Subject: Fraction collector for our HPLC tower

We build liquid chromatographs and sell them through dealers, whose technicians also service them. Laboratories now ask for an automatic fraction collector that fits our tower. We expect 1,000 a year for about eight years, at a works cost below €1,800.

It shares the tower's footprint, 345 mm wide and 435 mm deep. It may be up to 225 mm high and weigh up to 15 kg, and nothing but mated plugs may stand out more than 20 mm at the back. Up to 30 kg of modules will stand on it. Leaks pass down the tower at a point 22 mm right of centre, seen from the front, and 403 mm ahead of the rear face.

It should hold at least 190 tubes, 12 mm across and 48 mm tall, which the user takes out together and can exchange for another set that the machine recognises. The outlet must come within 1.5 mm of a tube's middle, and pass between any two tubes in 2 s, not counting its way up and down. Flow is up to 10 ml/min of water, methanol or acetonitrile, in 1/16 inch tubing with 10-32 flat-bottom fittings. The outlet must be rinsed between fractions without raising a leak alarm. Solvent vapour must stay away from the electronics.

Mains is 100 to 240 V through an IEC 60320 C14 inlet, 180 W at most. We need our CAN bus on two RJ45 sockets, RS-232 and the 9-pin remote line. IEC 61010-1 applies: movement stops when the user opens the vessel space, and the covers must not come off while the mains plug is in.

We have sheet-metal, machining, welding and paint shops and an electronics line. Regular suppliers do mouldings, castings, extrusions, rubber, springs, foam and plating.

The designer's answer:

**What has to fit, and what pushes on it**

At a 14 mm pitch, 12 rows of 18 columns less one give 215 tubes. Their centres cover 238 x 154 mm. I estimate 0.85 kg for everything that travels sideways, plus 0.1 kg of payload. The hardest load is a crash, when something solid stops the outlet's holder and the vertical drive pushes with its peak of 120 N.

**Reaching every tube inside the tower's footprint**

1. *The tubes stand still.* A moving tray needs its own 183 mm of depth plus 154 mm of travel. That leaves 98 mm of the 435 mm, and the power supply alone is 122 mm deep.

2. *A swinging carrier replaces the second linear axis.* A gantry needs rails along the tray's sides. The steel case is 313 mm wide inside; the tray's 256 mm deck and the 41 mm rinse lane leave 16 mm. So a slide runs 200 mm along x behind the tray, an arm moves up and down on it, and a carrier with 100 mm reach swings ±135° under the arm. The front row lies 90 mm ahead of the swing axis and the rear row 64 mm behind it, which takes 130°.

**Driving three axes within the height and the cost**

3. *X and Z share one drive kit:* NEMA 17 stepper, 1:1 toothed belt, 8 mm screw of 6 mm lead, acetal nut and bearings. The cost aim decides this. At 0.12 N m and 50% efficiency the screw gives 2π x 0.12 x 0.5 / 0.006 = 63 N. At 150 mm/s the motor turns at 1,500 rpm; if 0.05 N m remains there, 26 N is left for 0.95 kg.

4. *The X motor stands beside its screw.* In line, the 292 mm frame and a 46 mm motor with encoder need 338 mm, against 313 mm.

5. *Two 8 mm rods carry the slide.* If one rod took all 9.3 N at mid-span, it would sag 9.3 x 286³ / (48 x 193,000 x 198) = 0.12 mm.

6. *Z has no brake.* The arm, carrier and payload weigh 4.4 N, which gives 4.4 x 6 / 2π = 4 mN m at the screw before friction. The motor's detent should hold that; to be tested.

7. *The swing motor is a flat one.* The arm's cover lies 22 mm below the top plate. A 34 mm motor doesn't fit; a round one of 12.5 mm with a 5 mm encoder does. A 3:1 gear and a 3:1 belt turn 0.05 N m into 0.05 x 9 x 0.9 = 0.4 N m. Starting 0.0012 kg m² to 180°/s in 0.1 s takes 0.04 N m.

**Finding the tube's mouth and wasting little liquid**

8. *The needle is stainless tube, 1 mm outside and 0.3 mm bore.* Over 60 mm, water at 10 ml/min loses 128 x 0.001 x 0.06 x 1.67e-7 / (π x 0.0003⁴) = 0.5 bar. Its hexagonal union clicks into the carrier, where two vees hold it upright.

9. *A sprung foot surrounds the needle.* It meets the vessel first, and an encoder reads its rise. So the controller knows where the rim is, and the foot holds the vessel down as the needle leaves.

10. *The diverter valve rides on the arm.* Fixed to the case, it would leave the whole moving tube loop between valve and fraction.

**Keeping solvent away from electricity**

11. *A bulkhead divides the case.* Supply, main board and fans lie behind it, the vessels in front. An 80 mm fan cools the supply. A 50 mm fan draws vapour from the vessel bay to the rear through a closed tunnel in the foam.

12. *Leaks and rinses part company.* Spills run through the tray to a pan with a sensor. Rinse liquid has its own tube and outlet, which lead it past the sensor.

13. *Steel carries, plastic covers.* A 1 mm stainless case takes the modules above, earths the machine and resists spills. Load-bearing plastic covers would save the case, but would need separate shielding and would creep under 30 kg. Ribs in the top cover stand on the steel top plate; at the bottom, the ribbed plastic base still passes the load on to its feet.

14. *The mains plug guards the covers.* A lever must swing aside before the plug goes in; its wing then stands behind the left panel. That panel has to slide 4.5 mm back to come off, and a bolt on it holds one corner of the top cover. Slot cover and base are screwed on from inside the case; with screws outside, both would come off with the plug in.

15. *Either door's sensor disables all three motor drivers in hardware,* whatever the processor does. Two 0.4 N m friction hinges hold the front door, which needs about 0.32 x 9.81 x 0.08 = 0.25 N m.

**How the pieces are made**

- Covers: moulded PC-ABS V0. Eight thousand sets carry the moulds, and hooks, tongues and snaps come free.
- Slide, arm, carrier, hinge blocks and door liner: moulded PBT-GF30, for stiffness. Seats for bushes and bearings are reamed or bored afterwards, because moulding alone won't hold them.
- Case, top plate, bulkhead and tray decks: punched stainless 304. Tapped collars replace loose nuts.
- Transport frame: 3 mm galvanised steel, laser-cut and bent, then reamed in one jig so that the rods line up.
- Trays, pan and funnels: polypropylene, for the solvents.
- Rods and pivot: turned stainless 303; the rods are ground.
- Several long screwed mouldings have slots or wide holes, for shrinkage; for the base, the wide holes are in the case's floor.

**Bought parts and wiring**

- Motors with encoders, screws with nuts, belts, bearings, bushes, valve, fittings, sensors, fans and torque hinges.
- One 24 V, 150 W supply with inlet and switch; the main board makes the lower voltages.
- Flat cables in rolling loops serve slide and arm. Inlet and waste tubes hang in a flat loop between two clamps. A ribbon serves the front board.

**Order of assembly**

1. Build the arm: lower pivot bearing, pivot, upper bearing. A tube backs the lower inner ring, so no press force crosses its balls.
2. Add pulley, gear wheel, belt, cover and carrier. Sliding the cover tensions the belt.
3. Join arm to slide, and slide to frame, with rods and screws.
4. Fit slot cover and base to the empty case, with their screws from inside, then supply, lower foam with fans, main board and bulkhead.
5. Add leak pan and tray base, then hang the transport unit on two dowels and fix it with four screws.
6. Add switch rod, button and front post, plug every lead into the main board, then lay in the upper foam.
7. Fit trays, top plate with front door, covers, lever and side door.

For service, the plug comes out, the lever moves over the empty inlet, the side door comes off, and two screws free the left panel.

**Check against the brief**

- Footprint 345 x 435 mm: met. Height: met, 201 mm over the stacking pads. Rear: met, the safety lever stands out 10 mm.
- Mass: met on an estimate of 13.5 kg.
- 30 kg on top: to be tested, above all over the side door, where 189 mm of the top plate's edge has no wall under it.
- Leak point: met; funnel and drain both lie there.
- Tubes: met, 215. The raised foot clears a 48 mm tube by 4 mm. The tray slides out with them, and six sensors read its code.
- Position: to be tested. Gear backlash and yaw on the rods alone give ±0.6 mm (gear 0.2, arm rods 0.24, slide rods 0.16); tilt, play in the rods' seats, belt stretch and moulding scatter come on top.
- Tube to tube: 200 mm at 150 mm/s takes 1.3 s and 270° takes 1.5 s, together. With ramps, to be tested.
- Flow: the needle takes 0.5 bar of the valve's 6 bar; the whole tube run is to be tested. Fittings: met at valve and needle; the inlet and waste tubes still end bare at the top cover and need 10-32 unions there.
- Rinsing without an alarm: the rinse has its own outlet; to be tested at full flow. Vapour: missed for the motors, the valve, several sensors and four small boards, which stand in the vessel bay; behind the bulkhead, to be tested. Before release, all of these, and the exhaust fan in the vapour's path, must be sealed, which may cost money and height above the arm. The exhaust must be shown to keep the vapour well below its flammable limit.
- Inlet and interfaces: met, with C14, two RJ45 and two 9-pin connectors. Power: met; 3 A with all motors at their peak and 1.1 A for the outlets make 98 W at 24 V, or about 116 W from the mains at 85% efficiency.
- Door stop: provided in hardware; the stopping time is to be tested.
- Cover lock: met for the left panel. The top cover is barred at one corner and otherwise held by six snaps: to be tested. As each snap lets go at about 10 N, a second bolt must be added at the front. Slot cover and base hold as long as the top cover does, since the way to their inside screws leads from above. That lengthens service: at least top plate and upper foam must come out first. Missed for the side door, which comes off with the plug in, though no mains parts lie open behind it. The model still lacks the sealing against vapour named above. Question to the buyer, also before release: may the side door open with the plug in, as the front door does, since its sensor stops the drives? The right panel, held by three screws and the top cover's edge, is to be tested; without the screws it can probably tilt off like the side door, so it needs a bolt or screw reached only from inside.
- IEC 61010-1: to be tested.
- Works cost: not costed; parts, moulds and shop hours must be priced. The shared drive kit and single supply serve it.

Weak spots:

- With this needle Z stops at 52 of its 80 mm; deeper, it would hit the tray.
- Near -60° in the first 25 mm of X, the controller mustn't dip, or the risen foot's rod touches the tube loop.
- At the vertical drive's peak of 120 N, a crash can load each of the arm's 6 mm rods with 8,500 / 20.9 = 407 MPa and may bend it; the motor's current must be capped lower, or harder rods fitted, before release.
- Forcing the fully open door levers it over the top cover's edge; the load on its hinges is still to be worked out.
- The polycarbonate windows and PC-ABS covers can craze if acetonitrile splashes them; they need a resistant coating or another plastic.

design.py (build123d, millimetres) builds the pieces and their assembly, and ends with product, the parts list, where each made piece names the folder of its shop programs. Its other words: bodies: what moves as one, the first standing still; joins: how the copies of a body hold; joints: a tree, each at 0 in the pose drawn; after: joints that move first; holds_by: the pair that keeps a setting, or hand, or load; stops: copies that meet at the end of a range; couples: gears, screws, belts and cables; followers: pushed along until they touch; springs: their two ends; cables: drawn only; order: each copy with the way it comes from, and how far; show: about six seconds of the product at work; comes_out: pulls right out; in_place: wound, tied or threaded where it sits; limbs: a latch, tab or flap that bends as part of its piece; carries: the load of its use; yearly: how many are made in a year; spec: the ratings, loads, sizes and flows of such a product; turn: leaves its place by turning; drives: what moves each axis; tools: tool points with their payload; unit: two parts of one bought reducer or screw. Part 1 of 4:

FILE: design.py
"""Y runs from the rear panel to the front door, +x is the side with the side door. Cabinet pieces have the cabinet's
origin; the pieces of the slide and the arm have theirs under the theta axis' x, on the floor at the rear face."""
from functools import cache
from math import acos, atan2, cos, degrees, hypot, pi, radians, sin, tan

from build123d import *


# ---------------------------------------------------------------- cabinet
HALF, DEPTH, HEIGHT = 172.5, 435, 200
CAP_HALF, FRONT = 162.5, 422  # top cover and base
SILL, SHOULDER = 16.5, 186  # sides and doors stand between these heights
SKIN, WALL, RIM, DRAFT = 3, 2.5, 2, 0.6
SIDE_IN, SIDE_END = 161.2, FRONT - 0.5
RECESS_HALF, RECESS_DEEP = 62.5, 33
RECESS_R = (RECESS_HALF ** 2 + RECESS_DEEP ** 2) / (2 * RECESS_DEEP)
RECESS_AT = (0, FRONT - RECESS_DEEP + RECESS_R)
STACK_PADS = [(x, 15) for x in (-140, 140)]
LOOP_Y, LOOP_Z, LOOP_HALF = (50, 123, 336), (176, 182.5), 3.5  # the top cover's snap loops
TONGUE_Y = {"right": (20, 240, 370), "door": (160, 300, 380)}
TONGUE_X, TONGUE_HALF = (158.7, 159.9), 8
VENT_Y = [97 + 7.9 * k for k in range(9)]
EDGE_SLOT_X, EDGE_SLOT_Z = (162.8, 169.3), [128.5 + 8.1 * k for k in range(7)]
LATCH_AT = (167.5, 21)
PANEL_SCREW_Y, PANEL_SCREW_Z = {"left": (249, 378), "right": (60, 249, 378)}, 23
PANEL_GIVE = {PANEL_SCREW_Y["right"][0]: 1}  # the right panel's rear hole and its well are so much longer than wide, for the moulding's shrinkage
SIDE_DOOR_Y, RAIL_TOP, PANEL_RIB_Z = 39, 32, 106
PANEL_HOOK_Z, PANEL_HOOK, PANEL_SLIDE, PANEL_BOLT = (50, 158), (4, 8), 4.5, (4.5, 4)  # the left panel's; reach and height
PANEL_BOLT_Z, BOLT_NOTCH_Y = LOOP_Z[0] + 0.2 + PANEL_BOLT[1] / 2, (SIDE_DOOR_Y - 1, SIDE_DOOR_Y + PANEL_BOLT[0] - 0.5)
SIDE_SNAP_Y, SIDE_SNAP, SIDE_FOOT_Y = (110, 320), 16, (60, 215, 400)
SIDE_STOP, SIDE_STOP_Y = 8, [50, 400] + [y + side * (SIDE_SNAP / 2 + 4.2) for y in SIDE_SNAP_Y for side in (-1, 1)]
PANE, PANE_GAP = 2, 0.3
SIDE_PANE_Y, PANE_Z, SIGHT_Z = 233, (54, 148), (69, 145)
SIDE_SIGHT_Y, FRONT_SIGHT_X, FRONT_PANE_X = (236, 407), (-58, 150), -61.5
SIDE_TAB_Y, FRONT_TAB_X, TAB_HALF, TAB_REACH = (289, 380), (-10, 110), 9, 8.5
LAMP_X, LAMP_Z = (-148, -138), (190, 193.5)
FUNNEL_AT, TUBE_PORT = (-22, 403), (12, 408)
BUTTON_X, BUTTON_Z, BUTTON_TRAVEL = 139, 11, 2.5
BUTTON_LAMP, SERIAL_SEAT = (8, 3), ((-148, -97), (6, 14.5))
SPOUT_X, SPOUT_END = FUNNEL_AT  # over the funnel of the module below
LUER, LUER_TAPER, FUNNEL_SPIGOT = 4.27, 0.06, 6  # the mouth of a female Luer cone, ISO 80369-7
ELBOW_DROP, ELBOW_REACH, HOSE_D = 5, 12, 4.6
DOOR_BOTTOM, DOOR_EDGE, CAP_EDGE = 17, 3, 1.5
HINGE_X, HINGE_Y, HINGE_Z, HINGE_GAP, HINGE_LUG = (-127, 127), 429, 181.5, 15, 9
HINGE_WIDTH = HINGE_GAP + 2 * HINGE_LUG
HINGE_PIN, HINGE_BARREL, HINGE_EYE, HINGE_ARM = 3, 5, 6.4, 4
HINGE_FLAT, BARREL_FLATS, HINGE_FIT = 1, 4.2, 0.01  # flats carry the torque, so the fit is light
HINGE_FOOT, HINGE_FOOT_Y, HINGE_SCREWS = 52, (353, 401), [(x, y) for x in (-21, 21) for y in (358, 396)]
# Fully open, the door's face leans on the top cover's rounded front edge.
DOOR_REST = FRONT - (HEIGHT - SHOULDER) * tan(radians(DRAFT)) - CAP_EDGE - HINGE_Y, HEIGHT - CAP_EDGE - HINGE_Z
DOOR_OPEN = round(degrees(atan2(DOOR_REST[1], DOOR_REST[0]) + acos((DEPTH - HINGE_Y + CAP_EDGE) / hypot(*DOOR_REST))), 1)
LINER_SCREWS = [(x, 178) for x in (-154, -96, 96, 154)] + [(-155, 35)]
LINER_DATUM, LINER_HOLE = LINER_SCREWS[1], 2.4  # this screw goes in first, and its round hole locates the door on the liner
LINER_SLOT, LINER_SLOT_LENGTHS = 2.6, (3, 3.6, 4, 3.4)  # the other screws' slots point at it, and take up the mouldings' shrinkage
LINER_X, LINER_BOSS, LUG_POCKET_Z = (-169.6, 167.3), (-151, 103), (179, 183.4)
LEDGE_TAB_X, LEDGE_NOTCH_X = [-28 + 50 * k for k in range(4)], (-3, 97)
PEG_AT, POST_HOLES = (-139, 56), [(-146, 70), (-146, 126)]
SIDE_SWITCH, SIDE_LEAD_Y, GROMMET_HOLE = (100, 160), 78, 6
REED_OFFSET = 5  # the magnet's pole faces one blade of the reed, which it closes with 17 mT
SIDE_MAGNET = (SIDE_SWITCH[0] + REED_OFFSET, SIDE_SWITCH[1])
RING, RING_HOLE = 0.25, 0.3  # a push-on ring's thickness, and the play of the hole that it stands behind

# ---------------------------------------------------------------- metal case
SHEET, CASE_HALF, CASE_FRONT = 1, 157.5, 408
FLOOR, REAR, LID = 8, 2, 194  # top of the floor, outer face of the rear panel, underside of the top plate
BULKHEAD, BULKHEAD_Y, POST_Y, POST_X = 1.5, 148.5, 415, -122
BASE_SCREWS = [(-100, 136), (100, 136), (-100, 300), (100, 315)]
BASE_HOLE = 3  # in the chassis; takes up the base's shrinkage between its screws
LID_SCREWS, LID_SCREW_Z = [(-1, 85), (-1, 210), (-1, 392), (1, 85), (1, 210)], 178  # side and y
REAR_FLANGE_END, REAR_SCREW_Y = 16, 11  # the rear panel's flanges
CORNER_X, CORNER_Z, CORNER_SCREW_Z = CASE_HALF + 0.1, (17, 170), (30, 95, 160)  # those outside the side walls
TOP_FLANGE_X, TOP_SCREW_X, RELIEF = ((2 - CASE_HALF, -76), (69, CASE_HALF - 2)), (-140, -85, 85, 140), 4  # and those under the top plate
BULKHEAD_SCREW_Y, BULKHEAD_SCREW_Z = 161, (40, 142)
POST_SCREW_Y, POST_SCREW_Z = 402, (30, 120)
POST_STANDOFFS = [(-139, 85), (-139, 150)]
PORT_Z, BOARD, BOARD_TOP = 150.7, 1.6, 144.3
D_SUBS = {"thermostat": (-120, 33.3), "remote": (-81, 25), "serial": (-38.5, 25)}  # place and screw centres, IEC 60807
CAN_X, DC_X, DIP_X, BRACKET_X = (-12.5, 7.5), (57, 69.5), 129, (46, 151)
PORT_VENT_X = (-63.5, -58.5, 20, 25)
GRILLE_SLOT = (15, 2.6)
FAN_GRILLE = [(-39.5 + 16.5 * i, 75 + 4.5 * k) for i in range(3) for k in range(11)]
LOW_GRILLE = [(-145.5 + 17.5 * i, 13.8 + 6.2 * k) for i in range(8) for k in range(9) if (i, k) not in ((7, 4), (7, 5))]
SUPPLY_SCREWS, INLET_AT = [(-20, 41.5), (120.5, 41.5)], (138, 33)
REAR_LANCES, REAR_LANCE = [(-138, 167), (151, 164)], (5.5, 11, 7)  # roots; width, length, rise
LID_DIMPLE = (2, 1)  # across its top, and high; its sloping wall lets a loop go at about 10 N
LID_DIMPLE_Z = LOOP_Z[0] + 1.8
BRIDGE_AT, BRIDGE = (121, 22), (14, 3, 2)
SLOT_X, SLOT_Z, SLOT_PITCH, SLOT_SCREW_Z = -3.5, (164, 192), 139, 181
LEVER_AT, LEVER_EDGE, LEVER_SWING = (150, 76.5), -9, (-5, 13)  # over the inlet, and aside for the plug
LEVER_TAB_Z = (-21, -11)  # its stop
SUPPLY_X, SUPPLY_FRONT, SUPPLY_TOP, EARTH_AT = (-32, 154), 125, 69, (-42, 137)
COOLING_FAN, EXHAUST_FAN = (-92, 60, FLOOR + 40), (-23, REAR + SHEET, 98)  # middle of each rear face
CABLE_PORT_X, CABLE_PORT_Z, PORT_LIP = (-46, 11), (144.5, 161), 2
BULKHEAD_LIP_Y, BELT_WINDOW = 135, ((169, 199), (88, 168))
RIBBON, RIBBON_Z, RIBBON_CLIP_AT = (17.8, 0.9), 175, (290, 172)  # 14 ways at 1.27; its height at the bulkhead
RIBBON_NOTCH_X, RIBBON_NOTCH_Z, EDGE_GUARD = (-148, -139), 163, 1
FOAM_FRONT, FOAM_LEGS = BULKHEAD_Y - 0.1, [(x, y) for x in (-143, 143) for y in (48, 122)]
CARD_Z, CARD_WIDTH, CARD_SOCKET = 167, 128, (-56, 96)  # of the interface card

# ---------------------------------------------------------------- trays
DECK_TOP, LOW_DECK_TOP, TRAY_FLOOR, BED, RAIL = 67, 40, 27.5, 19.5, 5.5
TUBE_HOLE, TUBE_PITCH, FIRST_TUBE, COLUMNS, ROWS = 12.3, 14, (151, 404), 18, 12
TUBES = [(FIRST_TUBE[0] - TUBE_PITCH * i, FIRST_TUBE[1] - TUBE_PITCH * k) for i in range(COLUMNS) for k in range(ROWS)][:-1]
TRAY_POSTS = [(x, y) for x in (-73, 137) for y in (239.5, 414.5)]
TRAY_REAR, TRAY_OUT, STEP_Y, STEP_Z, LIP_TOP = 232.5, 190, (419, 431), (17.5, 47), 64
BED_SCREWS, TRAY_RIB_X = [(-70, 270), (115, 270), (10, 370), (115, 370)], (-15, 65)
BED_PEGS, TRAY_X, TRAY_PLAY, TRAY_LEAD_IN = [(-60, 324), (120, 324)], (-96.6, 149.6), 0.4, (4, 10)
BED_SLOT = 4.2  # the pegs locate the tray base; the three screws far from the first peg stand in slots, for its shrinkage
TRAY_DRAIN, TRAY_FALL, TRAY_RIM, TRAY_TONGUE = (-80, 355), 1.4, 32.2, 2.5
CATCH_Y, CATCH_ROOT, CATCH_DEEP, CATCH_LAND = 256, 278, 2, 0.8  # it lets the tray go at about 12 N
LANE_X, RINSE_Y, DELAY_Y, LANE_SCREW_Y = -109, 290, 345, 262  # the internal tray
DRAIN_AT, HOSE_TAB_X, HOSE_TAB_Z = (-106, 377), (-90, -70), 170
HOSE_CLIP_AT, POST_CLIPS = (sum(HOSE_TAB_X) / 2, HOSE_TAB_Z + 4.5), [(FUNNEL_AT[1], 146), (391, 100)]
CODE_X, CODE_Y, CODE_SCREW_X, CODE_BOARD_TOP = [-25 + 20 * k for k in range(6)], 245, (-42, 92), 13
AIR_X, AIR_Y = (-15, 45), (280, 304)
LEAK_PITCH, LEAK_HEIGHT, PAN_FLOOR = 16, 4, FLOOR + 1.6
PAN_X, PAN_Y, PAN_PEGS, LEAK_AT = (-112, -1), (332, 382), [(-100, 345), (-35, 345)], (-70, 357)
PAN_WALL, PAN_WEIR, RINSE_OUT_X, OUTLET_X = 1.6, 1, -11, (-27, -7)
LEAK_SPIGOT, RINSE_SPIGOT, SPIGOT_BARB = (6.2, 4), (4.2, 2.2), (0.4, 4)  # across and bore, for hoses of 6 and 4 inside; a barb's height and length
OUTLET_Z = PAN_FLOOR + LEAK_SPIGOT[1] / 2

# ---------------------------------------------------------------- transport unit
X_HOME, X_TRAVEL, Z_TRAVEL, SWING, PUSHER_TRAVEL = -87.5, 200, 80, 135, 42
PLATE, FRAME_X, FRAME_FRONT, FRAME_TOP = 3, (-140, 152), 204, 190
FRAME_SCREWS = [(-123.5, 35), (-44, 168), (135, 35), (135, 168)]  # a key reaches each past the slide at home
DOWEL, FRAME_DOWELS = 3, [(-105, 168), (117, 168)]
X_Y, X_ROD_Z, X_SCREW_Z, X_BELT_CENTRES, X_ROD = 177, (21, 178), 156, 40, 8
Z_Y, Z_ROD_X, Z_BELT_CENTRES, Z_ROD = 216, (-21, 21), 40, 6
X_MOTOR_Z, Z_MOTOR_Y = X_SCREW_Z - X_BELT_CENTRES, Z_Y - Z_BELT_CENTRES
LEAD, NUT_SCREW, MOTOR_SQUARE, MOTOR_PILOT, TENSION = 6, 9.5, 31, 22, 1
ROD_PLAY, ROD_END, BEARING_SEAT, REAMING, LEAD_IN = 0.03, 3, 15.98, 0.4, 0.4
END_PLAY = 0.5  # of the rods, for the scatter of the walls that carry them
SCREW_FLOAT = 0.8  # a lead screw is located in its driven bearing, and slides so far either way in the other
RETAINER, RETAINER_SCREWS = 2.4, [(11, -6), (-11, 6)]  # holds the driven bearing's flange down
X_RETAINER_SCREWS, Z_RETAINER_SCREWS = [(X_Y + u, X_SCREW_Z - v) for u, v in RETAINER_SCREWS], [(u, Z_Y - v) for u, v in RETAINER_SCREWS]
PIVOT_WAVE = 0.6  # fitted height of the spring washer that preloads the pivot's bearings
PULLEY_SEAT, PULLEY_FLANGE, PULLEY_LENGTH = 0.7, 1.3, 8.3
X_CLIP, Z_CLIP, SMALL_CLIP, PIVOT_CLIP = (6, 12, 0.7), (4, 9, 0.7), (3.2, 7, 0.6), (8, 16, 1)  # DIN 6799
SLIDE_Y, SLIDE_X, SLIDE_Z, LUG = (200, 203), (-43, 35), (44, 187), 4.2
SLIDE_BOARD_X, SLIDE_BOARD_Z, SLIDE_BOARD_Y, SLIDE_BOARD_SCREWS = (-13, 30), (97, 172), 196.8, [(-8, 104), (25, 152)]
X_SENSOR_AT, Z_SENSOR_AT, FLAG = (4, 112), (16, 165), 8
X_FLEX, X_FLEX_Z, X_FLEX_CLIP, SLIDE_FLEX_CLIP = 23, 131.5, 16, 3  # the flat cable to the slide: its width, its height, and the x of its clips
ARM_FLEX, ARM_FLEX_Z, ARM_FLEX_X, FLEX_SLOT_X = 15, 159, -36, -18  # and the one to the arm
FLEX_CLIP_Z, FLEX_CLIP_Y, CLIP_LENGTH, FLEX_RISE = 144, 238, 8, 1.25
LEDGE_X, LEDGE_Y, LEAD_CLIP_AT, CLIP_RISE = (-46, -21), (231, 365), (-70, 148), 4.2
ARM_CLAMP_AT, LID_CLAMP_AT, CLAMP_POST = (-12, 360), (0, 376), 10  # the posts of the two clamps that anchor the inlet and waste tubes
CLAMP_WIDTH, CLAMP_FOOT, CLAMP_REACH, CLAMP_RISE = 6.4, 1.6, 6, 2.4
THETA_Y, REACH = 314, 100
ARM_Z, ARM_NOSE, OVERRUN = (148, 169), 24.5, 0.2  # the nose leaves 2.4 round the theta pulley's flange, for a belt 1.4 thick
SLEEVE_BOTTOM = SLIDE_Z[0] + LUG + Z_TRAVEL + 1 + OVERRUN  # the flanges of the bushes are the stops
X_STOP, X_STOP_Z, X_STOP_END = (10, 3), 167, FRAME_X[0] + PLATE + OVERRUN - X_HOME  # a lug on the slide, between nut and bush, meets the frame's driven end
ARM_TOP = ARM_Z[1] + 3
MODULE, PINION_TEETH, WHEEL_TEETH, BACKLASH = 0.5, 18, 54, 0.08
BELT_PITCH, BELT_WIDTH, SMALL_TEETH, LARGE_TEETH, THETA_BELT_CENTRES = 2, 6, 20, 60, 48.35
WHEEL_Y = THETA_Y - THETA_BELT_CENTRES
THETA_MOTOR_Y, THETA_EARS = WHEEL_Y - MODULE * (PINION_TEETH + WHEEL_TEETH) / 2, 22
WHEEL_Z, THETA_BELT_Z, PINION_SEAT = 154.5, 160.6, 11
ARM_SCREWS = [(-21.5, 235), (21.5, 235), (-21, 296), (21, 296)]
VALVE_Y, VALVE_Z, VALVE_SCREW, VALVE_PIN = 281, ARM_TOP + 8, (4, 295), (-13, 275)
ARM_BOARD_X, ARM_BOARD_Y, ARM_STANDOFFS, THETA_SENSOR_Y = (-19, 19), (321, 353), [(-13, 326), (13, 326)], THETA_Y + 13
PIVOT, PIVOT_BORE, PIVOT_FLAT, HUB_SCREW, HUB_PEG = 10, 6, 4.4, 8.5, 3
PIVOT_SEAT, PIVOT_BEARING, PIVOT_BEARING_Z = 21.98, 6, (ARM_Z[0], ARM_Z[0] + 9)  # two 6900 bearings
PULLEY_HUB_Z = (PIVOT_BEARING_Z[1] + PIVOT_BEARING + PIVOT_WAVE, ARM_Z[1] + 0.5)
CARRIER_TOP, CARRIER_BOTTOM, HUB_GRIP = 144.5, 135, 2
UNION_AF, UNION_Y, UNION_LENGTH, NEEDLE_Z = 7.94, 76, 17, 131  # 5/16 inch hexagon; along the carrier from the theta axis
NEEDLE, NEEDLE_WALL, NEEDLE_LENGTH, NEEDLE_BEND, NEEDLE_SEAT = 1, 0.35, 50, 4, 5
# The 10-32 flat-bottom port for 1/16 inch tube: a finger-tight nut closes a ferrule on the tube, and presses its face on the port's floor.
PORT_D, PORT_PITCH, PORT_THREAD, PORT_CORE, PORT_DEPTH, PORT_BORE = 4.83, 25.4 / 32, 6, 4, 7.5, 0.75
TUBE_D, FERRULE, FITTING_THREAD = 1.6, ((3.8, 1), (2.2, 4)), 5.3  # the ferrule's cone: across, and height over the floor, at each end
JAW_Y, JAW_BARB, JAW_PRELOAD, JAW_CLEAR = (78, 88), 0.35, 0.3, 0.1  # the seated union holds each jaw bent out by the preload
PUSHER_AT, PUSHER_D, PUSHER_BORE, PUSHER_FLAT, PUSHER_STOP, PUSHER_GUIDE = (6.5, 97), 4, 4.02, 1.5, 130, (145, 165)
PUSHER_BOSS, KEY_PIN, KEY_Z = 8.4, (1.5, 8), PUSHER_GUIDE[1] - 4  # a dowel across the guide bears on the rod's front flat
KEY_Y = PUSHER_AT[1] + PUSHER_FLAT + ROD_PLAY + KEY_PIN[0] / 2
FOOT_Z, FOOT_GROOVE, FOOT_BARB, FOOT_HOLE, SPRING_SEAT = 79.5, (4.9, 6.5), 0.35, 5, PUSHER_STOP - PUSHER_TRAVEL
SPRING_WIRE, SPRING_OUTER, SPRING_COILS, SPRING_FREE = 0.3, 5, 32, 65  # 0.17 to 1.1 N, and 520 MPa at the full stroke
ENCODER_Z, ENCODER_WINDOW = 148, 3.2
ENCODER_SCREW, ENCODER_NOSE, ENCODER_GAP, CODE_STRIP, LEAD_HOLE = (-5, 98), 2.8, 1.5, (2.2, 0.1, 46), (0, 58)

# ---------------------------------------------------------------- boards and their plugs
MAIN_X, MAIN_Y = (-154, 154), (REAR + SHEET + 0.5, 138)
D_SUB_PEG_Y, JACK_PEG_Y, BRACKET_PIN_Y, DC_PINS = 7.9, 9.2, 6.5, [(0, 15.2), (0, 9.2), (4.7, 12.2)]
MAIN_PLUGS = {"supply": (100, 126), "flex": (-3.5, 127), "x motor": (-34, 128), "exhaust fan": (-58, 128), "cooling fan": (-92, 128),
              "ribbon": (-116, 120), "side door": (140, 78)}
FRONT_BOARD_X, FRONT_BOARD_Z, FRONT_BOARD_Y = (-151.5, -126.5), (22, 187), POST_Y - 8
FRONT_PLUGS = {"ribbon": (-139, 168.5), "leak": (-145, 30), "delay": (-139, 41), "code": (-139, 100)}
SLIDE_PLUGS = {"flex": (-10.5, X_FLEX_Z), "arm": (-3.5, ARM_FLEX_Z), "z motor": (14, 101)}
ARM_PLUGS = {"flex": (-9, 341), "motor": (15, 341), "valve": (-2.5, 349), "carrier": (5.5, 349)}
CODE_PLUG = (-60, CODE_Y)

WAYS = {"+X": (1, 0, 0), "-X": (-1, 0, 0), "+Y": (0, 1, 0), "-Y": (0, -1, 0), "+Z": (0, 0, 1), "-Z": (0, 0, -1)}
SLOPE = tan(radians(DRAFT))


# ================================================================ sketches and features
def about(middle, size):
    return middle - size / 2, middle + size / 2


def rect(u, v, r=0):
    """A rectangle between two pairs of limits."""
    with BuildSketch() as s:
        with Locations((sum(u) / 2, sum(v) / 2)):
            size = abs(u[1] - u[0]), abs(v[1] - v[0])
            RectangleRounded(*size, r) if r else Rectangle(*size)
    return s.sketch


def poly(*points, r=0):
    turning = sum(a[0] * b[1] - a[1] * b[0] for a, b in zip(points, points[1:] + points[:1]))
    with BuildSketch() as s:
        Polygon(*(points if turning > 0 else points[::-1]), align=None)
        if r:
            fillet(s.vertices(), r)
    return s.sketch


def discs(d, *places):
    with BuildSketch() as s:
        with Locations(*(places or [(0, 0)])):
            Circle(d / 2)
    return s.sketch


def slots(length, width, *places, angle=0):
    with BuildSketch() as s:
        with Locations(*places):
            SlotOverall(length, width, rotation=angle)
    return s.sketch


def hexagon(across_flats, angle=0):
    with BuildSketch() as s:
        RegularPolygon(across_flats / 2, 6, major_radius=False, rotation=angle)
    return s.sketch


def wrap(*wheels):
    """The outline that a taut band takes round circles (x, y, radius), given anticlockwise."""
    rim = lambda c, a: (c[0] + c[2] * cos(a), c[1] + c[2] * sin(a))
    pairs = list(zip(wheels, wheels[1:] + wheels[:1]))
    leave = [atan2(b[1] - a[1], b[0] - a[0]) - acos((a[2] - b[2]) / hypot(b[0] - a[0], b[1] - a[1])) for a, b in pairs]
    with BuildSketch() as s:
        with BuildLine():
            for (a, b), arrive, go in zip(pairs, leave[-1:] + leave, leave):
                ThreePointArc(rim(a, arrive), rim(a, arrive + (go - arrive) % (2 * pi) / 2), rim(a, go))
                Line(rim(a, go), rim(b, go))
        make_face()
    return s.sketch


def pad(sketch, axis, start, end, draft=0, mode=Mode.ADD):
    """Extrudes a sketch along x (drawn in y, z), y (drawn in x, z) or z. With draft it narrows toward its end."""
    plane = {"x": Plane.YZ.offset(start), "y": Plane.XZ.offset(-start), "z": Plane.XY.offset(start)}[axis]
    way = Vector(WAYS["+" + axis.upper()]) * (1 if end > start else -1)
    return extrude([plane * face for face in sketch.faces()], amount=abs(end - start), dir=way, taper=draft, mode=mode)


def pocket(sketch, axis, start, end, draft=0):
    return pad(sketch, axis, start, end, draft, Mode.SUBTRACT)


def lead_in(mouth, axis, face, toward, depth=LEAD_IN):
    """Chamfers an opening from its outline on a face, toward + or -."""
    pocket(mouth, axis, face, face + toward * depth, 45)


def turned(*profile, mode=Mode.ADD):
    """Revolves points (radius, z) about the z axis."""
    return revolve([Plane.XZ * face for face in poly(*profile).faces()], Axis.Z, mode=mode)


def seat(point, way, across=None):
    """The place of a piece whose own z points along `way`."""
    return Plane(point, x_dir=WAYS[across] if across else None, z_dir=WAYS[way]).location


def bend(centre, along, length, outward, angle=90, t=SHEET):
    """A bend of inner radius t that starts `outward` of `centre` and turns right-handed about `along`."""
    along, outward = Vector(WAYS.get(along, along)), Vector(WAYS.get(outward, outward))
    plane = Plane(centre, x_dir=outward, z_dir=outward.cross(along))
    revolve([plane * face for face in rect((t, 2 * t), (0, length)).faces()], Axis(centre, along), angle)


COLLAR = {SHEET: 1.1, BULKHEAD: 1.2}  # as high as the hole's metal gives


def collars(axis, face, toward, *places, t=SHEET):
    """Tapped M3 collars drawn from a sheet's face toward + or -."""
    pad(discs(3 + t, *places), axis, face, face + COLLAR[t] * toward)
    pocket(discs(3, *places), axis, face - t * toward, face + COLLAR[t] * toward)


def lance(root, along, out, width, length, rise):
    """A tab cut on three sides, which turns out of the sheet at its root."""
    plane = Plane(root, x_dir=WAYS[along], z_dir=WAYS[out])
    tab = rect((0, length), about(0, width)).face()
    extrude(plane * tab, amount=SHEET / 2, both=True, mode=Mode.SUBTRACT)
    extrude(plane * Rot(0, -rise, 0) * tab, amount=SHEET / 2, both=True)


def pane_tabs(axis, places, inner, outward):
    """Four snap tabs behind a pane whose inner face lies at `inner`; each barb points away from the pane's edge."""
    for edge, up in ((PANE_Z[0] + PANE_GAP, -1), (PANE_Z[1] - PANE_GAP, 1)):
        catch, lean = inner - outward, up * outward * SLOPE
        section = poly((inner, edge), (catch, edge + lean), (catch, edge + up * 0.9), (catch - 0.5, edge + up * 0.9),
                       (catch - 2, edge - up * 0.2), (catch - 2, edge - up * 1.1), (inner, edge - up * 1.3))
        for middle in places:
            pad(section, axis, *about(middle, 2 * TAB_HALF))


def tongues(places):
    """Tongues on a side's upper edge, which stand behind the top cover's skirt."""
    section = poly((SIDE_IN + 1, 184), (TONGUE_X[0], 184), (TONGUE_X[0], 189), (TONGUE_X[1] - 0.4, 189), (TONGUE_X[1], 188),
                   (TONGUE_X[1], SHOULDER - 0.1), (SIDE_IN + 1, SHOULDER - 0.1))
    for y in places:
        pad(section, "y", *about(y, 2 * TONGUE_HALF))


# ================================================================ covers
def cap_outline(inset=0):
    """The plan of top cover and base, with the recess in front. The rear wall is thinner, to clear the rear panel."""
    plan = rect((inset - CAP_HALF, CAP_HALF - inset), (min(inset, REAR - 0.1), FRONT - inset), 0 if inset else 2)
    return plan - discs(2 * (RECESS_R + inset), RECESS_AT)


def make_top_cover():
    ceiling = HEIGHT - SKIN
    with BuildPart() as cover:
        pad(cap_outline(), "z", SHOULDER, HEIGHT, DRAFT)
        fillet(cover.faces().sort_by(Axis.Z)[-1].edges(), CAP_EDGE)
        pocket(cap_outline(WALL), "z", SHOULDER, ceiling, DRAFT)
        pocket(rect(about(0, 311), (-1, REAR + 1)), "z", SHOULDER, 193)
        pad(discs(12, *STACK_PADS), "z", HEIGHT, HEIGHT + 1, 30)
        pad(discs(2 * RECESS_R + 2, RECESS_AT) & rect(about(0, 200), (0, FRONT - 0.2)), "z", SHOULDER, SHOULDER + RIM)
        pocket(discs(8 + RING_HOLE, FUNNEL_AT) + discs(GROMMET_HOLE, TUBE_PORT), "z", SHOULDER, SHOULDER + RIM)
        for x in (-110, 0, 110):  # ribs that lie on the top plate
            pad(rect(about(x, 1.5), (10, 380)), "z", LID + SHEET, ceiling)
        for y in (70, 190, 310):
            pad(rect(about(0, 300), about(y, 1.5)), "z", LID + SHEET, ceiling)
        for x in HINGE_X:  # these pass the open door's push on to the top plate
            pad(rect(about(x, 40), (POST_Y + 0.1, POST_Y + 1.9)) + [rect(about(x + across, 1.8), (POST_Y + 1, FRONT - 1)) for across in (-18, -6, 6, 18)], "z", ceiling, LID - 0.3)
        for side in (-1, 1):
            for y in LOOP_Y:
                pad(rect(about(side * 159.65, 2.2), about(y, 13)), "z", ceiling, 173, DRAFT)
                pocket(rect(about(y, 2 * LOOP_HALF), LOOP_Z), "x", side * 158, side * 162)
        pad(rect(about(159.65, 2.2), (SIDE_DOOR_Y, LOOP_Y[0] - LOOP_HALF - 1)), "z", ceiling, 173, DRAFT)  # a leg with a notch for the left panel's bolt
        pocket(rect(BOLT_NOTCH_Y, LOOP_Z), "x", 158, 162)
        pocket(rect(LAMP_X, LAMP_Z), "y", FRONT - 3, FRONT)
        pocket(rect((97, 149), (188.5, 196), 1), "y", FRONT - 0.5, FRONT)  # seat of the name plate
    return cover.part


def air_outline(grown):
    return rect((AIR_X[0] - grown, AIR_X[1] + grown), (AIR_Y[0] - grown, AIR_Y[1] + grown), 1)


def make_base():
    inside = 1 + SKIN
    with BuildPart() as base:
        pad(cap_outline(), "z", SILL, 1, DRAFT)
        fillet(base.faces().sort_by(Axis.Z)[0].edges(), 0.8)
        pocket(cap_outline(WALL), "z", SILL, inside, DRAFT)
        for side in (-1, 1):
            for y in ((1.2, 35), (FRONT - 35, FRONT - 1.2)):
                pad(rect((side * 128, side * (CAP_HALF - 1.2)), y, 1), "z", 0, 1)
            for y in VENT_Y:
                pocket(rect((side * 158, side * 165), about(y, 4.2)), "z", SILL, inside, DRAFT)
        pocket(rect((-149.5, 129), (-1, REAR + 1)), "z", 10, SILL)
        pocket(rect(about(BUTTON_X, 22.3), (FRONT - 4, FRONT + 1)), "z", SILL, 5, DRAFT)
        pocket(rect((OUTLET_X[0] - 0.5, OUTLET_X[1] + 0.5), (385, 410)), "z", SILL, FLOOR, DRAFT)
        pocket(rect(*SERIAL_SEAT, 1), "y", FRONT - 0.6, FRONT)  # seat of the serial number's label
        for x in (-145, -50, 50, 145):  # ribs under the chassis
            pad(rect(about(x, 1.5), (8, 380)), "z", inside, FLOOR - SHEET)
        for y in (20, 100, 220, 360):
            pad(rect(about(0, 306), about(y, 1.5)), "z", inside, FLOOR - SHEET)
        pad(air_outline(2), "z", inside, FLOOR - SHEET, DRAFT)  # the mouth of the air channel
        pocket(air_outline(0.1), "z", FLOOR - SHEET, 1, DRAFT)
        pad(discs(5.4, *BASE_SCREWS), "z", inside, FLOOR - SHEET)  # its screws come from inside the chassis
        pocket(discs(1.8, *BASE_SCREWS), "z", 1, FLOOR)
    return base.part


def side_outline(hand, inset=0):
    y0, y1, z0, z1 = inset and WALL, SIDE_END - inset, SILL + inset, SHOULDER - inset
    if hand == "right":
        return rect((y0, y1), (z0, z1))
    y, z = SIDE_DOOR_Y - 1 - inset, RAIL_TOP - inset
    return poly((y0, z0), (y1, z0), (y1, z), (y, z), (y, z1), (y0, z1))


def forward_hook(z, size, x):
    """A finger that points forward from the left panel's upright, and lies between two limits in x."""
    edge, (reach, height) = SIDE_DOOR_Y - 1, size
    pad(rect((edge - RIM, edge + reach), about(z, height)), "x", SIDE_IN, x[0], DRAFT)
    pocket(rect((edge, edge + reach + 1), about(z, height + 1)), "x", SIDE_IN, x[1], DRAFT)


PANEL_FINGERS = [(z, PANEL_HOOK, (CASE_HALF - SHEET - 1.7, CASE_HALF - SHEET - 0.2)) for z in PANEL_HOOK_Z] + [(PANEL_BOLT_Z, PANEL_BOLT, (CASE_HALF + SHEET + 0.3, SIDE_IN - 0.6))]


def side_panel(hand):
    """A side panel, drawn on the +x side."""
    with BuildPart() as panel:
        pad(side_outline(hand), "x", SIDE_IN, HALF, DRAFT)
        face = panel.faces().sort_by(Axis.X)[-1]
        fillet(face.edges().filter_by(lambda e: e.center().Z > SHOULDER - 1 or e.center().Y < 1), 2)
        pocket(side_outline(hand, RIM), "x", SIDE_IN, HALF - SKIN, DRAFT)
        pad(rect((155.7, SIDE_IN + 1), (181.5, SHOULDER - 0.1)), "y", 0.1, REAR - 0.1)
        pad(discs(9.9, (LATCH_AT[0], SILL)) & rect((0, HALF), (0, SILL + 1)), "y", 0.3, WALL)
        for z in EDGE_SLOT_Z:
            pocket(rect(EDGE_SLOT_X, about(z, 4.4)), "y", -1, WALL + 0.1)
        pocket(slots(12, 6.5, (LATCH_AT[0], LATCH_AT[1] - 2.5), angle=90) & rect((0, HALF), (LATCH_AT[1] - 3.3, 30)), "y", -1, 0.9)
        pocket(rect(about(LATCH_AT[0], 2.6), about(LATCH_AT[1], 2.6)), "y", -1, WALL + 0.1)
        pocket(rect((WALL + 0.1, WALL + 1.2), (SILL - 1, 56)), "x", SIDE_IN, HALF)  # frees the rear latch strip
        pad(rect((WALL - 1, REAR_FLANGE_END), about(PANEL_RIB_Z, 1.8)), "x", HALF - SKIN, CORNER_X + SHEET + 0.2, DRAFT)  # stands on the chassis' corner
        for y in PANEL_SCREW_Y[hand]:
            at, give = (y, PANEL_SCREW_Z), PANEL_GIVE.get(y, 0)
            boss, well, hole = (slots(d + give, d, at) if give else discs(d, at) for d in (9.8, 6.3, 3.4))
            pad(boss + rect(about(y, 9.8 + give), (SILL + 1, PANEL_SCREW_Z)), "x", HALF - SKIN, CASE_HALF, DRAFT)
            pocket(well, "x", HALF, CASE_HALF + 2, DRAFT)
            pocket(hole, "x", CASE_HALF, HALF)
        if hand == "right":
            for y in (105, 180, 290):
                pad(rect(about(y, 1.5), (SILL + 1, SHOULDER - 1)), "x", HALF - SKIN, HALF - SKIN - 5, DRAFT)
            pad(rect((SIDE_END - RIM, SIDE_END), (74, 127)), "x", SIDE_IN, CASE_HALF, DRAFT)  # a notched lip beside the post
            for z in (82, 119):
                pocket(rect((SIDE_END - 3, FRONT), about(z, 4)), "x", CASE_HALF, SIDE_IN - 0.7, DRAFT)
            tongues(TONGUE_Y["right"])
        else:  # It must slide back to come off, and only then frees the top cover
            for finger in PANEL_FINGERS:
                forward_hook(*finger)
            face, foot = SIDE_IN - 0.1, RAIL_TOP - RIM + 0.1
            stop = poly((SIDE_IN + 1, foot), (face - 1.2, foot), (face - 1.2, RAIL_TOP + 3), (face - 0.5, RAIL_TOP + 3), (face, RAIL_TOP + 2.5), (face, RAIL_TOP - 0.1),
                        (SIDE_IN + 1, RAIL_TOP - 0.1))
            for y in SIDE_STOP_Y:  # the side door stands against these, with its arms between them
                pad(stop, "y", *about(y, SIDE_STOP))
    return panel.part


def make_left_panel():
    return side_panel("left")


def make_right_panel():
    with BuildPart() as panel:
        add(side_panel("right").mirror(Plane.YZ))
    return panel.part


def side_door_outline(inset=0):
    return rect((SIDE_DOOR_Y + inset, SIDE_END - inset), (RAIL_TOP + 0.6 + inset, SHOULDER - 1.5 * inset))


def make_side_door():
    ledge, bottom = HALF - PANE, RAIL_TOP + 0.6
    with BuildPart() as door:
        pad(side_door_outline(), "x", SIDE_IN, HALF, DRAFT)
        pocket(side_door_outline(RIM), "x", SIDE_IN, HALF - SKIN, DRAFT)
        pocket(rect((167, HALF + 1), (SHOULDER - 1, SHOULDER + 1)), "y", 0, FRONT)
        fillet(door.faces().sort_by(Axis.X)[-1].edges().sort_by(Axis.Z)[-1], 2)
        for y in LOOP_Y[1:]:
            pocket(rect(about(y, 4), (SHOULDER - 1, SHOULDER + 1)), "x", 164, HALF)
        pad(rect((SIDE_PANE_Y - RIM, SIDE_END - 1), (PANE_Z[0] - RIM, PANE_Z[1] + RIM)), "x", ledge - 2.2, HALF - SKIN)
        pocket(rect((SIDE_PANE_Y, FRONT), PANE_Z), "x", ledge, HALF)
        pocket(rect(SIDE_SIGHT_Y, SIGHT_Z), "x", SIDE_IN, HALF)
        for y in SIDE_TAB_Y:
            for edge, up in zip(PANE_Z, (-1, 1)):
                pad(rect(about(y, 2 * TAB_HALF + 4), (edge, edge + up * RIM)), "x", ledge - 2.2, ledge - TAB_REACH + 0.1, DRAFT)
                pocket(rect(about(y, 2 * TAB_HALF + 1), (edge, edge - up * 3.1)), "x", SIDE_IN, HALF)
        tongues(TONGUE_Y["door"])
        for y in SIDE_SNAP_Y:  # springy arms, whose barbs click behind the rail and let go at a pull
            root, tip = HALF - RIM, RAIL_TOP - 0.8
            pocket(rect(about(y, SIDE_SNAP + 4), (RAIL_TOP, bottom + 4)), "x", SIDE_IN, root, DRAFT)
            pad(poly((root, bottom + 0.1), (SIDE_IN + 0.3, bottom), (SIDE_IN - 0.65, tip), (SIDE_IN - 1.1, tip), (158.9, bottom), (158.9, bottom + 1), (root, bottom + 1.2)),
                "y", *about(y, SIDE_SNAP))
        for y in SIDE_FOOT_Y:
            pad(rect(about(y, 10), (RAIL_TOP + 0.1, bottom + 1)), "x", SIDE_IN, SIDE_IN + 3)
        for y in (75, 150):
            pad(rect(about(y, 1.5), (bottom + 1, SHOULDER - 2)), "x", HALF - SKIN, HALF - SKIN - 5, DRAFT)
        pad(discs(9.5, SIDE_MAGNET), "x", HALF - SKIN, 164)
        pocket(discs(6.06, SIDE_MAGNET), "x", 164, 167)
        pocket(discs(4.5, SIDE_MAGNET), "x", 167, HALF - SKIN)
    return door.part


def make_side_window():
    with BuildPart() as window:
        pad(rect((SIDE_PANE_Y + PANE_GAP, SIDE_END), (PANE_Z[0] + PANE_GAP, PANE_Z[1] - PANE_GAP)), "x", HALF - PANE, HALF)
        pane_tabs("y", SIDE_TAB_Y, HALF - PANE, TAB_REACH)
    return window.part


@cache
def door_skin(inset):
    """The front door's body, or what is left of it under a skin of that thickness."""
    with BuildPart() as skin:
        pad(rect((inset - HALF, HALF - inset), (DOOR_BOTTOM + inset, SHOULDER - inset)), "y", FRONT, DEPTH - inset, DRAFT)
        fillet(skin.faces().sort_by(Axis.Y)[-1].edges(), max(DOOR_EDGE - inset, 0.6))
    return skin.part


def door_band(margin):
    """The room that the front window takes, with a margin."""
    x, z = FRONT_PANE_X - margin, PANE_Z[0] - margin
    return Solid.make_box(HALF + 5 - x, 20, PANE_Z[1] + margin - z, Plane((x, FRONT - 2, z)))


def make_front_door():
    inner, ledge = DEPTH - WALL, DEPTH - PANE
    with BuildPart() as door:
        add(door_skin(0) - (door_skin(WALL) - (door_band(RIM) - door_skin(PANE + 2.2))))
        add(door_band(0) - door_skin(PANE), mode=Mode.SUBTRACT)
        pocket(rect(FRONT_SIGHT_X, SIGHT_Z), "y", FRONT, DEPTH)
        pocket(rect((-140, 168), (0, DOOR_BOTTOM + 4)), "y", FRONT, inner)  # the trays' fronts lie here
        pocket(poly((FRONT, SHOULDER - 2.2), (FRONT + 2.2, SHOULDER), (FRONT, SHOULDER)), "x", -HALF, HALF)
        for x in HINGE_X:
            pocket(rect(about(x, HINGE_WIDTH + 1.6), (SHOULDER - 4, SHOULDER + 1)), "y", FRONT, inner)
        for rib in [end for x in HINGE_X for end in about(x, HINGE_WIDTH + 3.8)] + [x for x, _ in LINER_SCREWS[:4]]:
            over_pane = FRONT_SIGHT_X[0] < rib < FRONT_SIGHT_X[1]
            pad(rect(about(rib, 2), (PANE_Z[1] + 0.5 if over_pane else PANE_Z[0], SHOULDER - 2)), "y", inner, FRONT + RIM, DRAFT)
        for x in FRONT_TAB_X:
            for edge, up in zip(PANE_Z, (-1, 1)):
                pad(rect(about(x, 2 * TAB_HALF + 4), (edge, edge + up * RIM)), "y", ledge - 2.2, ledge - TAB_REACH + 2.1, DRAFT)
                pocket(rect(about(x, 2 * TAB_HALF + 1), (edge, edge - up * 3.1)), "y", FRONT, DEPTH)
        pad(discs(5.4, *LINER_SCREWS), "y", inner, FRONT + RIM, DRAFT)
        pocket(discs(1.8, *LINER_SCREWS), "y", FRONT + RIM, inner)
    return door.part


def make_front_window():
    with BuildPart() as window:
        add((door_skin(0) & door_band(-PANE_GAP)) - door_skin(PANE))
        pane_tabs("x", FRONT_TAB_X, DEPTH - PANE, TAB_REACH - 2)
    return window.part

def hinge_pin_seat():
    d = HINGE_PIN - HINGE_FIT
    return discs(d, (HINGE_Y, HINGE_Z)) & rect(about(HINGE_Y, 2 * d), (HINGE_Z - HINGE_FLAT, HEIGHT))


def hinge_barrel_seat():
    return discs(HINGE_BARREL - HINGE_FIT, (HINGE_Y, HINGE_Z)) & rect(about(HINGE_Y, BARREL_FLATS), (0, HEIGHT))


def make_door_liner():
    face, top, skin = FRONT + RIM, SHOULDER - 3, DEPTH - WALL
    (near, far), slotted = LINER_X, [at for at in LINER_SCREWS if at != LINER_DATUM]
    grown = lambda span, by: (span[0] - by, span[1] + by)
    lug = poly((face, 150), (face + 1, 150), (skin, 158), (skin, 183.2), (HINGE_Y + 1.5, 185.2), (FRONT, 185.3), (FRONT, top), (face, top))
    with BuildPart() as liner:
        pad(poly((near, 20), (-141, 20), (-141, 50), (far, 50), (far, top), (near, top), r=1), "y", FRONT, face)
        pad(rect(grown(FRONT_SIGHT_X, 1.2), grown(SIGHT_Z, 0.8)), "y", face, face + 6, DRAFT)
        pocket(rect(grown(FRONT_SIGHT_X, -0.6), grown(SIGHT_Z, -1)), "y", face + 6, FRONT, DRAFT)
        ledge = rect((-142.8, far - 0.3), (50, 51.8)) + rect((-142.8, -141), (20.5, 51)) + [rect(about(x, 10), (48.8, 50)) for x in LEDGE_TAB_X]
        pad(ledge, "y", FRONT + 0.5, skin - 0.1, DRAFT)
        for x in LEDGE_NOTCH_X:
            pocket(rect(about(x, 12), (49, 54)), "y", FRONT, face + 2, DRAFT)
        pad(rect((158.5, 160.5), (68, 177)) + rect((-160.5, -158.5), (37, 52)), "y", FRONT, FRONT - 3, DRAFT)  # ribs inside the side door and the right panel
        for x in HINGE_X:  # two ribbed lugs, which bear on the door's skin
            outward = 1 if x > 0 else -1
            pad(lug, "x", *about(x, HINGE_WIDTH))
            for middle, gap in ((x, HINGE_GAP + 0.24), *[(end, 2.24) for end in about(x, HINGE_WIDTH + 2)]):
                pocket(rect(about(middle, gap), (149, HEIGHT)), "y", DEPTH, face, DRAFT)
            for middle in about(x, HINGE_GAP + HINGE_LUG):
                pocket(rect(about(middle, 5), (149, 177.5)), "y", DEPTH, face, DRAFT)
                pocket(rect(about(middle, 4.4), LUG_POCKET_Z), "y", FRONT, FRONT + 3)
                pocket(rect(about(middle, 4.4), (170, 176)), "y", FRONT, face)
            pocket(rect(about(x, HINGE_GAP), (171, SHOULDER)), "y", FRONT, DEPTH)
            pocket(rect(about(x, 13), (156, 171)) - rect(about(x, 11), (157, 171)), "y", FRONT, FRONT + 0.5)  # the slit round a tongue is a groove
            pocket(discs(HINGE_PIN + 0.2, (HINGE_Y, HINGE_Z)), "x", *about(x, HINGE_WIDTH))
            pocket(hinge_barrel_seat(), "x", x, x + outward * HINGE_WIDTH / 2)
        pad(discs(9.4, PEG_AT), "y", FRONT, 409, DRAFT)  # guides the door into the post, and carries its magnet
        pocket(discs(6.15, PEG_AT), "y", 409, 412)
        pocket(discs(4.8, PEG_AT), "y", face, 412, DRAFT)
        pad(discs(4, POST_HOLES[0]), "y", FRONT, POST_Y - 2, DRAFT)
        pad(rect(about(LINER_BOSS[0], 7), about(LINER_BOSS[1], 13)), "y", FRONT, POST_Y + 1, DRAFT)
        pocket(rect(about(LINER_BOSS[0], 4), about(LINER_BOSS[1], 9)), "y", face, POST_Y, DRAFT)
        pocket(discs(LINER_HOLE, LINER_DATUM) + rect(about(-149, 6), about(142, 7)) + rect(about(-150, 4), about(172, 4)), "y", FRONT, face)
        for (x, z), length in zip(slotted, LINER_SLOT_LENGTHS):
            pocket(slots(length, LINER_SLOT, (x, z), angle=degrees(atan2(z - LINER_DATUM[1], x - LINER_DATUM[0]))), "y", FRONT, face)
    return liner.part


def make_hinge_block():
    """A gooseneck on a wide foot under the top plate; it lets the door's upper edge swing in."""
    high, low, drop = LID - HINGE_ARM / 2, HINGE_Z - 7.3, POST_Y - HINGE_ARM
    with BuildSketch() as neck:
        with BuildLine():
            FilletPolyline((HINGE_FOOT_Y[1] - 2, high), (drop, high), (drop, low), (HINGE_Y, low), (HINGE_Y, HINGE_Z), radius=3.5)
        trace(line_width=HINGE_ARM)
        add(discs(HINGE_EYE, (HINGE_Y, HINGE_Z)))
    with BuildPart() as block:
        for side in (-1, 1):
            pad(neck.sketch, "x", 0, side * (HINGE_GAP / 2 - 0.3), DRAFT)
            pad(rect(HINGE_FOOT_Y, (LID - HINGE_ARM, LID + 1)), "x", 0, side * HINGE_FOOT / 2, DRAFT)
        pocket(rect(about(0, HINGE_FOOT), (0, DEPTH)), "z", LID, HEIGHT)
        pocket(hinge_pin_seat(), "x", *about(0, HINGE_GAP))
        pocket(discs(3.4, *HINGE_SCREWS), "z", LID - HINGE_ARM, LID)
    return block.part


LED_Z = FRONT_BOARD_Z[1] - 2.5


def make_light_pipe():
    """A periscope from the front board's lamps. It stands in front of the top plate, so it lifts off with the cover."""
    (low, high), rear, front = (LAMP_Z[0], LAMP_Z[1] - 0.2), POST_Y + 0.4, FRONT - WALL - 0.1
    entry, middle = LED_Z - 1.75, sum(LAMP_X) / 2
    section = poly((rear, entry), (rear + 0.5, entry), (front, entry + front - rear - 0.5), (front, low), (FRONT - 0.1, low), (FRONT - 0.1, high), (rear + high - low, high), (rear, low))
    with BuildPart() as pipe:
        for end in (LAMP_X[0] + 0.1, LAMP_X[1] - 0.1):
            pad(section, "x", middle, end, DRAFT)
    return pipe.part


def make_leak_funnel():
    """Catches the drain of the module above. Its spigot has a Luer cone for the elbow of its hose."""
    throat = (LUER - FUNNEL_SPIGOT * LUER_TAPER) / 2
    with BuildPart() as funnel:
        turned((LUER / 2, -FUNNEL_SPIGOT), (3.8, -FUNNEL_SPIGOT), (4, -3), (4, 0), (6, 0), (9, 4.5), (9, 6.5), (7.5, 6.5), (7.5, 5), (5.2, 1.6), (2.3, 1), (throat, 0))
    return funnel.part


ROD_SECTION, ROD_TIP, ROD_BARB, ROD_GATE_Y = (6, 4), SUPPLY_FRONT + 7, 0.7, 280


def make_switch_rod():
    """Its forked end clicks into the switch's plunger."""
    half = ROD_SECTION[0] / 2
    with BuildPart() as rod:
        plan = rect(about(0, 2 * half), (ROD_TIP, FRONT)) + rect((0, half + ROD_BARB), about(ROD_GATE_Y, 6)) - slots(32, 3, (0, ROD_TIP), angle=90)
        for side in (-1, 1):
            plan += poly((side * half, ROD_TIP), (side * (half + ROD_BARB), ROD_TIP + 2), (side * (half + ROD_BARB), ROD_TIP + 2.8), (side * half, ROD_TIP + 2.8))
        pad(plan, "z", *about(BUTTON_Z, ROD_SECTION[1]))
    return rod.part


def rod_socket():
    return rect(about(0, ROD_SECTION[0] + 0.25), about(BUTTON_Z, ROD_SECTION[1] + 0.25))


def make_power_button():
    with BuildPart() as button:
        pad(rect(about(0, 21.6), (5.3, 15), 1), "y", FRONT - 4, FRONT + 2, DRAFT)
        fillet(button.faces().sort_by(Axis.Y)[-1].edges(), 0.8)
        pocket(rect(about(0, BUTTON_LAMP[0]), about(BUTTON_Z - 1, BUTTON_LAMP[1]), 0.5), "y", FRONT + 2, FRONT + 1.6, DRAFT)
        pocket(rod_socket(), "y", FRONT - 4, FRONT, DRAFT)
        for side in (-1, 1):
            pocket(rect((side * 4.7, side * 9), (7.1, 13.2)), "y", FRONT - 4, FRONT, DRAFT)
    return button.part


def label(width, height):
    with BuildPart() as film:
        pad(rect(about(0, width), about(0, height), 1), "z", 0, 0.2)
    return film.part


def make_rating_label():
    return label(103, 55)


def make_warning_label():
    return label(57, 17)


# ================================================================ metal case
def d_shape(x, z, width, height, r):
    """The outline of a D-subminiature shell, with flanks at 10 degrees."""
    lean = height * tan(radians(10))
    return poly((x - width / 2 + lean, z - height / 2), (x + width / 2 - lean, z - height / 2), (x + width / 2, z + height / 2), (x - width / 2, z + height / 2), r=r)


def lever_window():
    """Its ends stop the safety lever's tab."""
    (low, high), faces = LEVER_TAB_Z, (LEVER_EDGE - 2 * SHEET, LEVER_EDGE - SHEET)
    ends = [LEVER_AT[0] + x * cos(radians(lean)) - low * sin(radians(lean)) for x, lean in zip(faces, LEVER_SWING)]
    return rect(ends, (LEVER_AT[1] + low - 2.5, LEVER_AT[1] + high + 1.5))


def key_holes():
    """A key passes these to the X motor's rear screws."""
    return discs(7, *[(X_Y - MOTOR_SQUARE / 2, z) for z in about(X_MOTOR_Z, MOTOR_SQUARE)])


def make_chassis():
    """The rear panel is screwed to the side walls and to the top plate, by flanges that close the shield's corners."""
    flat, foot, back, knee, corner = CASE_HALF - 2 * SHEET, FLOOR + SHEET, REAR + 2 * SHEET, LID - 2 * SHEET, CORNER_X - SHEET
    hinge = flat - 2  # the rear bend ends short of the side walls' collars, so that its punch passes between them
    over_slot, corner_screws = (TOP_FLANGE_X[0][1], TOP_FLANGE_X[1][0]), [(REAR_SCREW_Y, z) for z in CORNER_SCREW_Z]
    with BuildSketch() as rear:
        add(rect(about(0, 2 * hinge), (foot, knee)) + rect(about(0, 2 * flat), (foot + 3, knee)) + rect(about(0, 2 * corner), CORNER_Z) + rect((over_slot[0] + RELIEF, over_slot[1] - RELIEF), (foot, LID)))
        openings = [slots(*GRILLE_SLOT, *FAN_GRILLE, *LOW_GRILLE), slots(14, 2.6, *[(x, 152) for x in PORT_VENT_X], angle=90),
                    rect(about(-148.5, 7), about(71, 7)), rect(about(SLOT_X, 129), (162, 191)), lever_window(), discs(3.1, LEVER_AT),
                    discs(3.4, *[(x, SLOT_SCREW_Z) for x in about(SLOT_X, SLOT_PITCH)]),
                    rect(about(INLET_AT[0], 24), about(INLET_AT[1], 31.5)), rect(about(DIP_X, 23), about(PORT_Z, 5)), rect((121, 127), (142.5, 144.3)),
                    discs(4.5, *SUPPLY_SCREWS, *[(x, PORT_Z) for x in BRACKET_X]),
                    *[rect(about(x, 16.8), about(BOARD_TOP + 6.8, 14.4)) for x in CAN_X], *[rect(about(x, 10), about(BOARD_TOP + 5.5, 11.6)) for x in DC_X],
                    *[d_shape(x, PORT_Z, pitch - 5, 10.4, 2.5) for x, pitch in D_SUBS.values()],
                    *[discs(3.1, (x - pitch / 2, PORT_Z), (x + pitch / 2, PORT_Z)) for x, pitch in D_SUBS.values()]]
        add([face for opening in openings for face in opening.faces()], mode=Mode.SUBTRACT)
    floor = rect(about(0, 2 * flat), (back, CASE_FRONT)) - rect(about(0, 140), (384, DEPTH)) - rect(AIR_X, AIR_Y) - discs(4.4, *PAN_PEGS) - discs(4, EARTH_AT)
    floor -= discs(4.1, BED_PEGS[0]) + slots(7, 4.1, BED_PEGS[1]) + discs(BASE_HOLE, *BASE_SCREWS)
    top = LID - SHEET
    left = poly((back, foot), (CASE_FRONT, foot), (CASE_FRONT, 26.5), (226, 26.5), (226, top), (back, top))
    left -= slots(*GRILLE_SLOT, *[(y, 20 + 6.2 * k) for y in (101, 118.5, 136) for k in range(7)]) + discs(GROMMET_HOLE, (SIDE_LEAD_Y, SIDE_SWITCH[1]))
    left -= [rect((SIDE_DOOR_Y - 1.5 - RIM - PANEL_SLIDE, SIDE_DOOR_Y - 0.8), about(z, PANEL_HOOK[1] + 0.6)) for z in PANEL_HOOK_Z]
    right = rect((back, CASE_FRONT), (foot, top)) - discs(3.4, *[(POST_SCREW_Y, z) for z in POST_SCREW_Z]) - rect(*BELT_WINDOW, 3) - key_holes()
    with BuildPart() as chassis:
        pad(floor, "z", FLOOR - SHEET, FLOOR)
        bend((hinge, back, foot), "-X", 2 * hinge, "-Z")
        pad(rear.sketch, "y", REAR, REAR + SHEET)
        for x0, x1 in TOP_FLANGE_X:
            bend((x1, back, knee), "-X", x1 - x0, "-Y")
            pad(rect((x0, x1), (back, REAR_FLANGE_END)), "z", LID - SHEET, LID)
        collars("z", LID - SHEET, -1, *[(x, REAR_SCREW_Y) for x in TOP_SCREW_X])
        bend((corner, back, CORNER_Z[0]), "+Z", CORNER_Z[1] - CORNER_Z[0], "-Y")
        bend((-corner, back, CORNER_Z[1]), "-Z", CORNER_Z[1] - CORNER_Z[0], "-Y")
        bend((flat, CASE_FRONT, foot), "-Y", CASE_FRONT - back, "-Z")
        bend((-flat, back, foot), "+Y", CASE_FRONT - back, "-Z")
        for side, hand, wall in ((1, "left", left), (-1, "right", right)):
            pad(wall - discs(3.4, *[(BULKHEAD_SCREW_Y, z) for z in BULKHEAD_SCREW_Z]), "x", side * CASE_HALF, side * (CASE_HALF - SHEET))
            collars("x", side * (CASE_HALF - SHEET), -side, *[(y, PANEL_SCREW_Z) for y in PANEL_SCREW_Y[hand]], *[(y, LID_SCREW_Z) for s, y in LID_SCREWS if s == side], *corner_screws)
            pad(rect((back, REAR_FLANGE_END), CORNER_Z) - discs(3.6, *corner_screws), "x", side * CORNER_X, side * (CORNER_X + SHEET))
        collars("z", FLOOR - SHEET, -1, *BED_SCREWS)
        for x, z in REAR_LANCES:
            lance((x, REAR + SHEET / 2, z), "-X", "+Y", *REAR_LANCE)
        (length, width, rise), (z0, z1) = BRIDGE, about(BRIDGE_AT[1], BRIDGE[0])  # takes the tie of the mains cord
        arch = [(REAR, z0), (REAR - rise, z0 + rise), (REAR - rise, z1 - rise), (REAR, z1)]
        pocket(rect((REAR, REAR + SHEET), (z0, z1)), "x", *about(BRIDGE_AT[0], width))
        pad(poly(*arch, *[(y + SHEET, z) for y, z in arch[::-1]]), "x", *about(BRIDGE_AT[0], width))
    return chassis.part


HOSE_TAB_Y = FUNNEL_AT[1] + CLIP_RISE


def make_top_plate():
    """A tab at its front carries the leak hose's clip."""
    flat, knee, back, front, (x0, x1) = CASE_HALF - SHEET, LID - SHEET, REAR + 0.5, POST_Y, HOSE_TAB_X
    plan = rect(about(0, 2 * flat), (back, front)) - rect((x1, -x1), (384, DEPTH)) - rect(HOSE_TAB_X, (HOSE_TAB_Y - SHEET, DEPTH)) - rect((x0 - RELIEF, x0), (HOSE_TAB_Y - 3, DEPTH))
    with BuildPart() as plate:
        pad(plan - discs(3.6, *[(x, REAR_SCREW_Y) for x in TOP_SCREW_X]) - discs(4.2, LID_CLAMP_AT), "z", LID, LID + SHEET)
        bend((x1, HOSE_TAB_Y - SHEET, knee), "-X", x1 - x0, "+Z")
        pad(rect(HOSE_TAB_X, (HOSE_TAB_Z, knee)), "y", HOSE_TAB_Y, HOSE_TAB_Y + SHEET)
        bend((flat, back, knee), "+Y", front - back, "+Z")
        bend((-flat, front, knee), "-Y", front - back, "+Z")
        for side in (-1, 1):
            wall = rect((back, front), (171, knee)) - discs(3.4, *[(y, LID_SCREW_Z) for s, y in LID_SCREWS if s == side])
            pad(wall, "x", side * CASE_HALF, side * (CASE_HALF + SHEET))
            for y in LOOP_Y:
                foot = discs(LID_DIMPLE[0] + 2 * LID_DIMPLE[1], (y, LID_DIMPLE_Z))
                pad(foot, "x", side * (CASE_HALF + SHEET), side * (CASE_HALF + SHEET + LID_DIMPLE[1]), 45)
                pocket(foot, "x", side * CASE_HALF, side * (CASE_HALF + LID_DIMPLE[1]), 45)
        collars("z", LID + SHEET, 1, *[(x + across, y) for x in HINGE_X for across, y in HINGE_SCREWS])
    return plate.part


BULKHEAD_TOP = LID - 1 - 2 * BULKHEAD


def ribbon_notch(grown=0):
    return rect((RIBBON_NOTCH_X[0] - grown, RIBBON_NOTCH_X[1] + grown), (RIBBON_NOTCH_Z - grown, BULKHEAD_TOP))
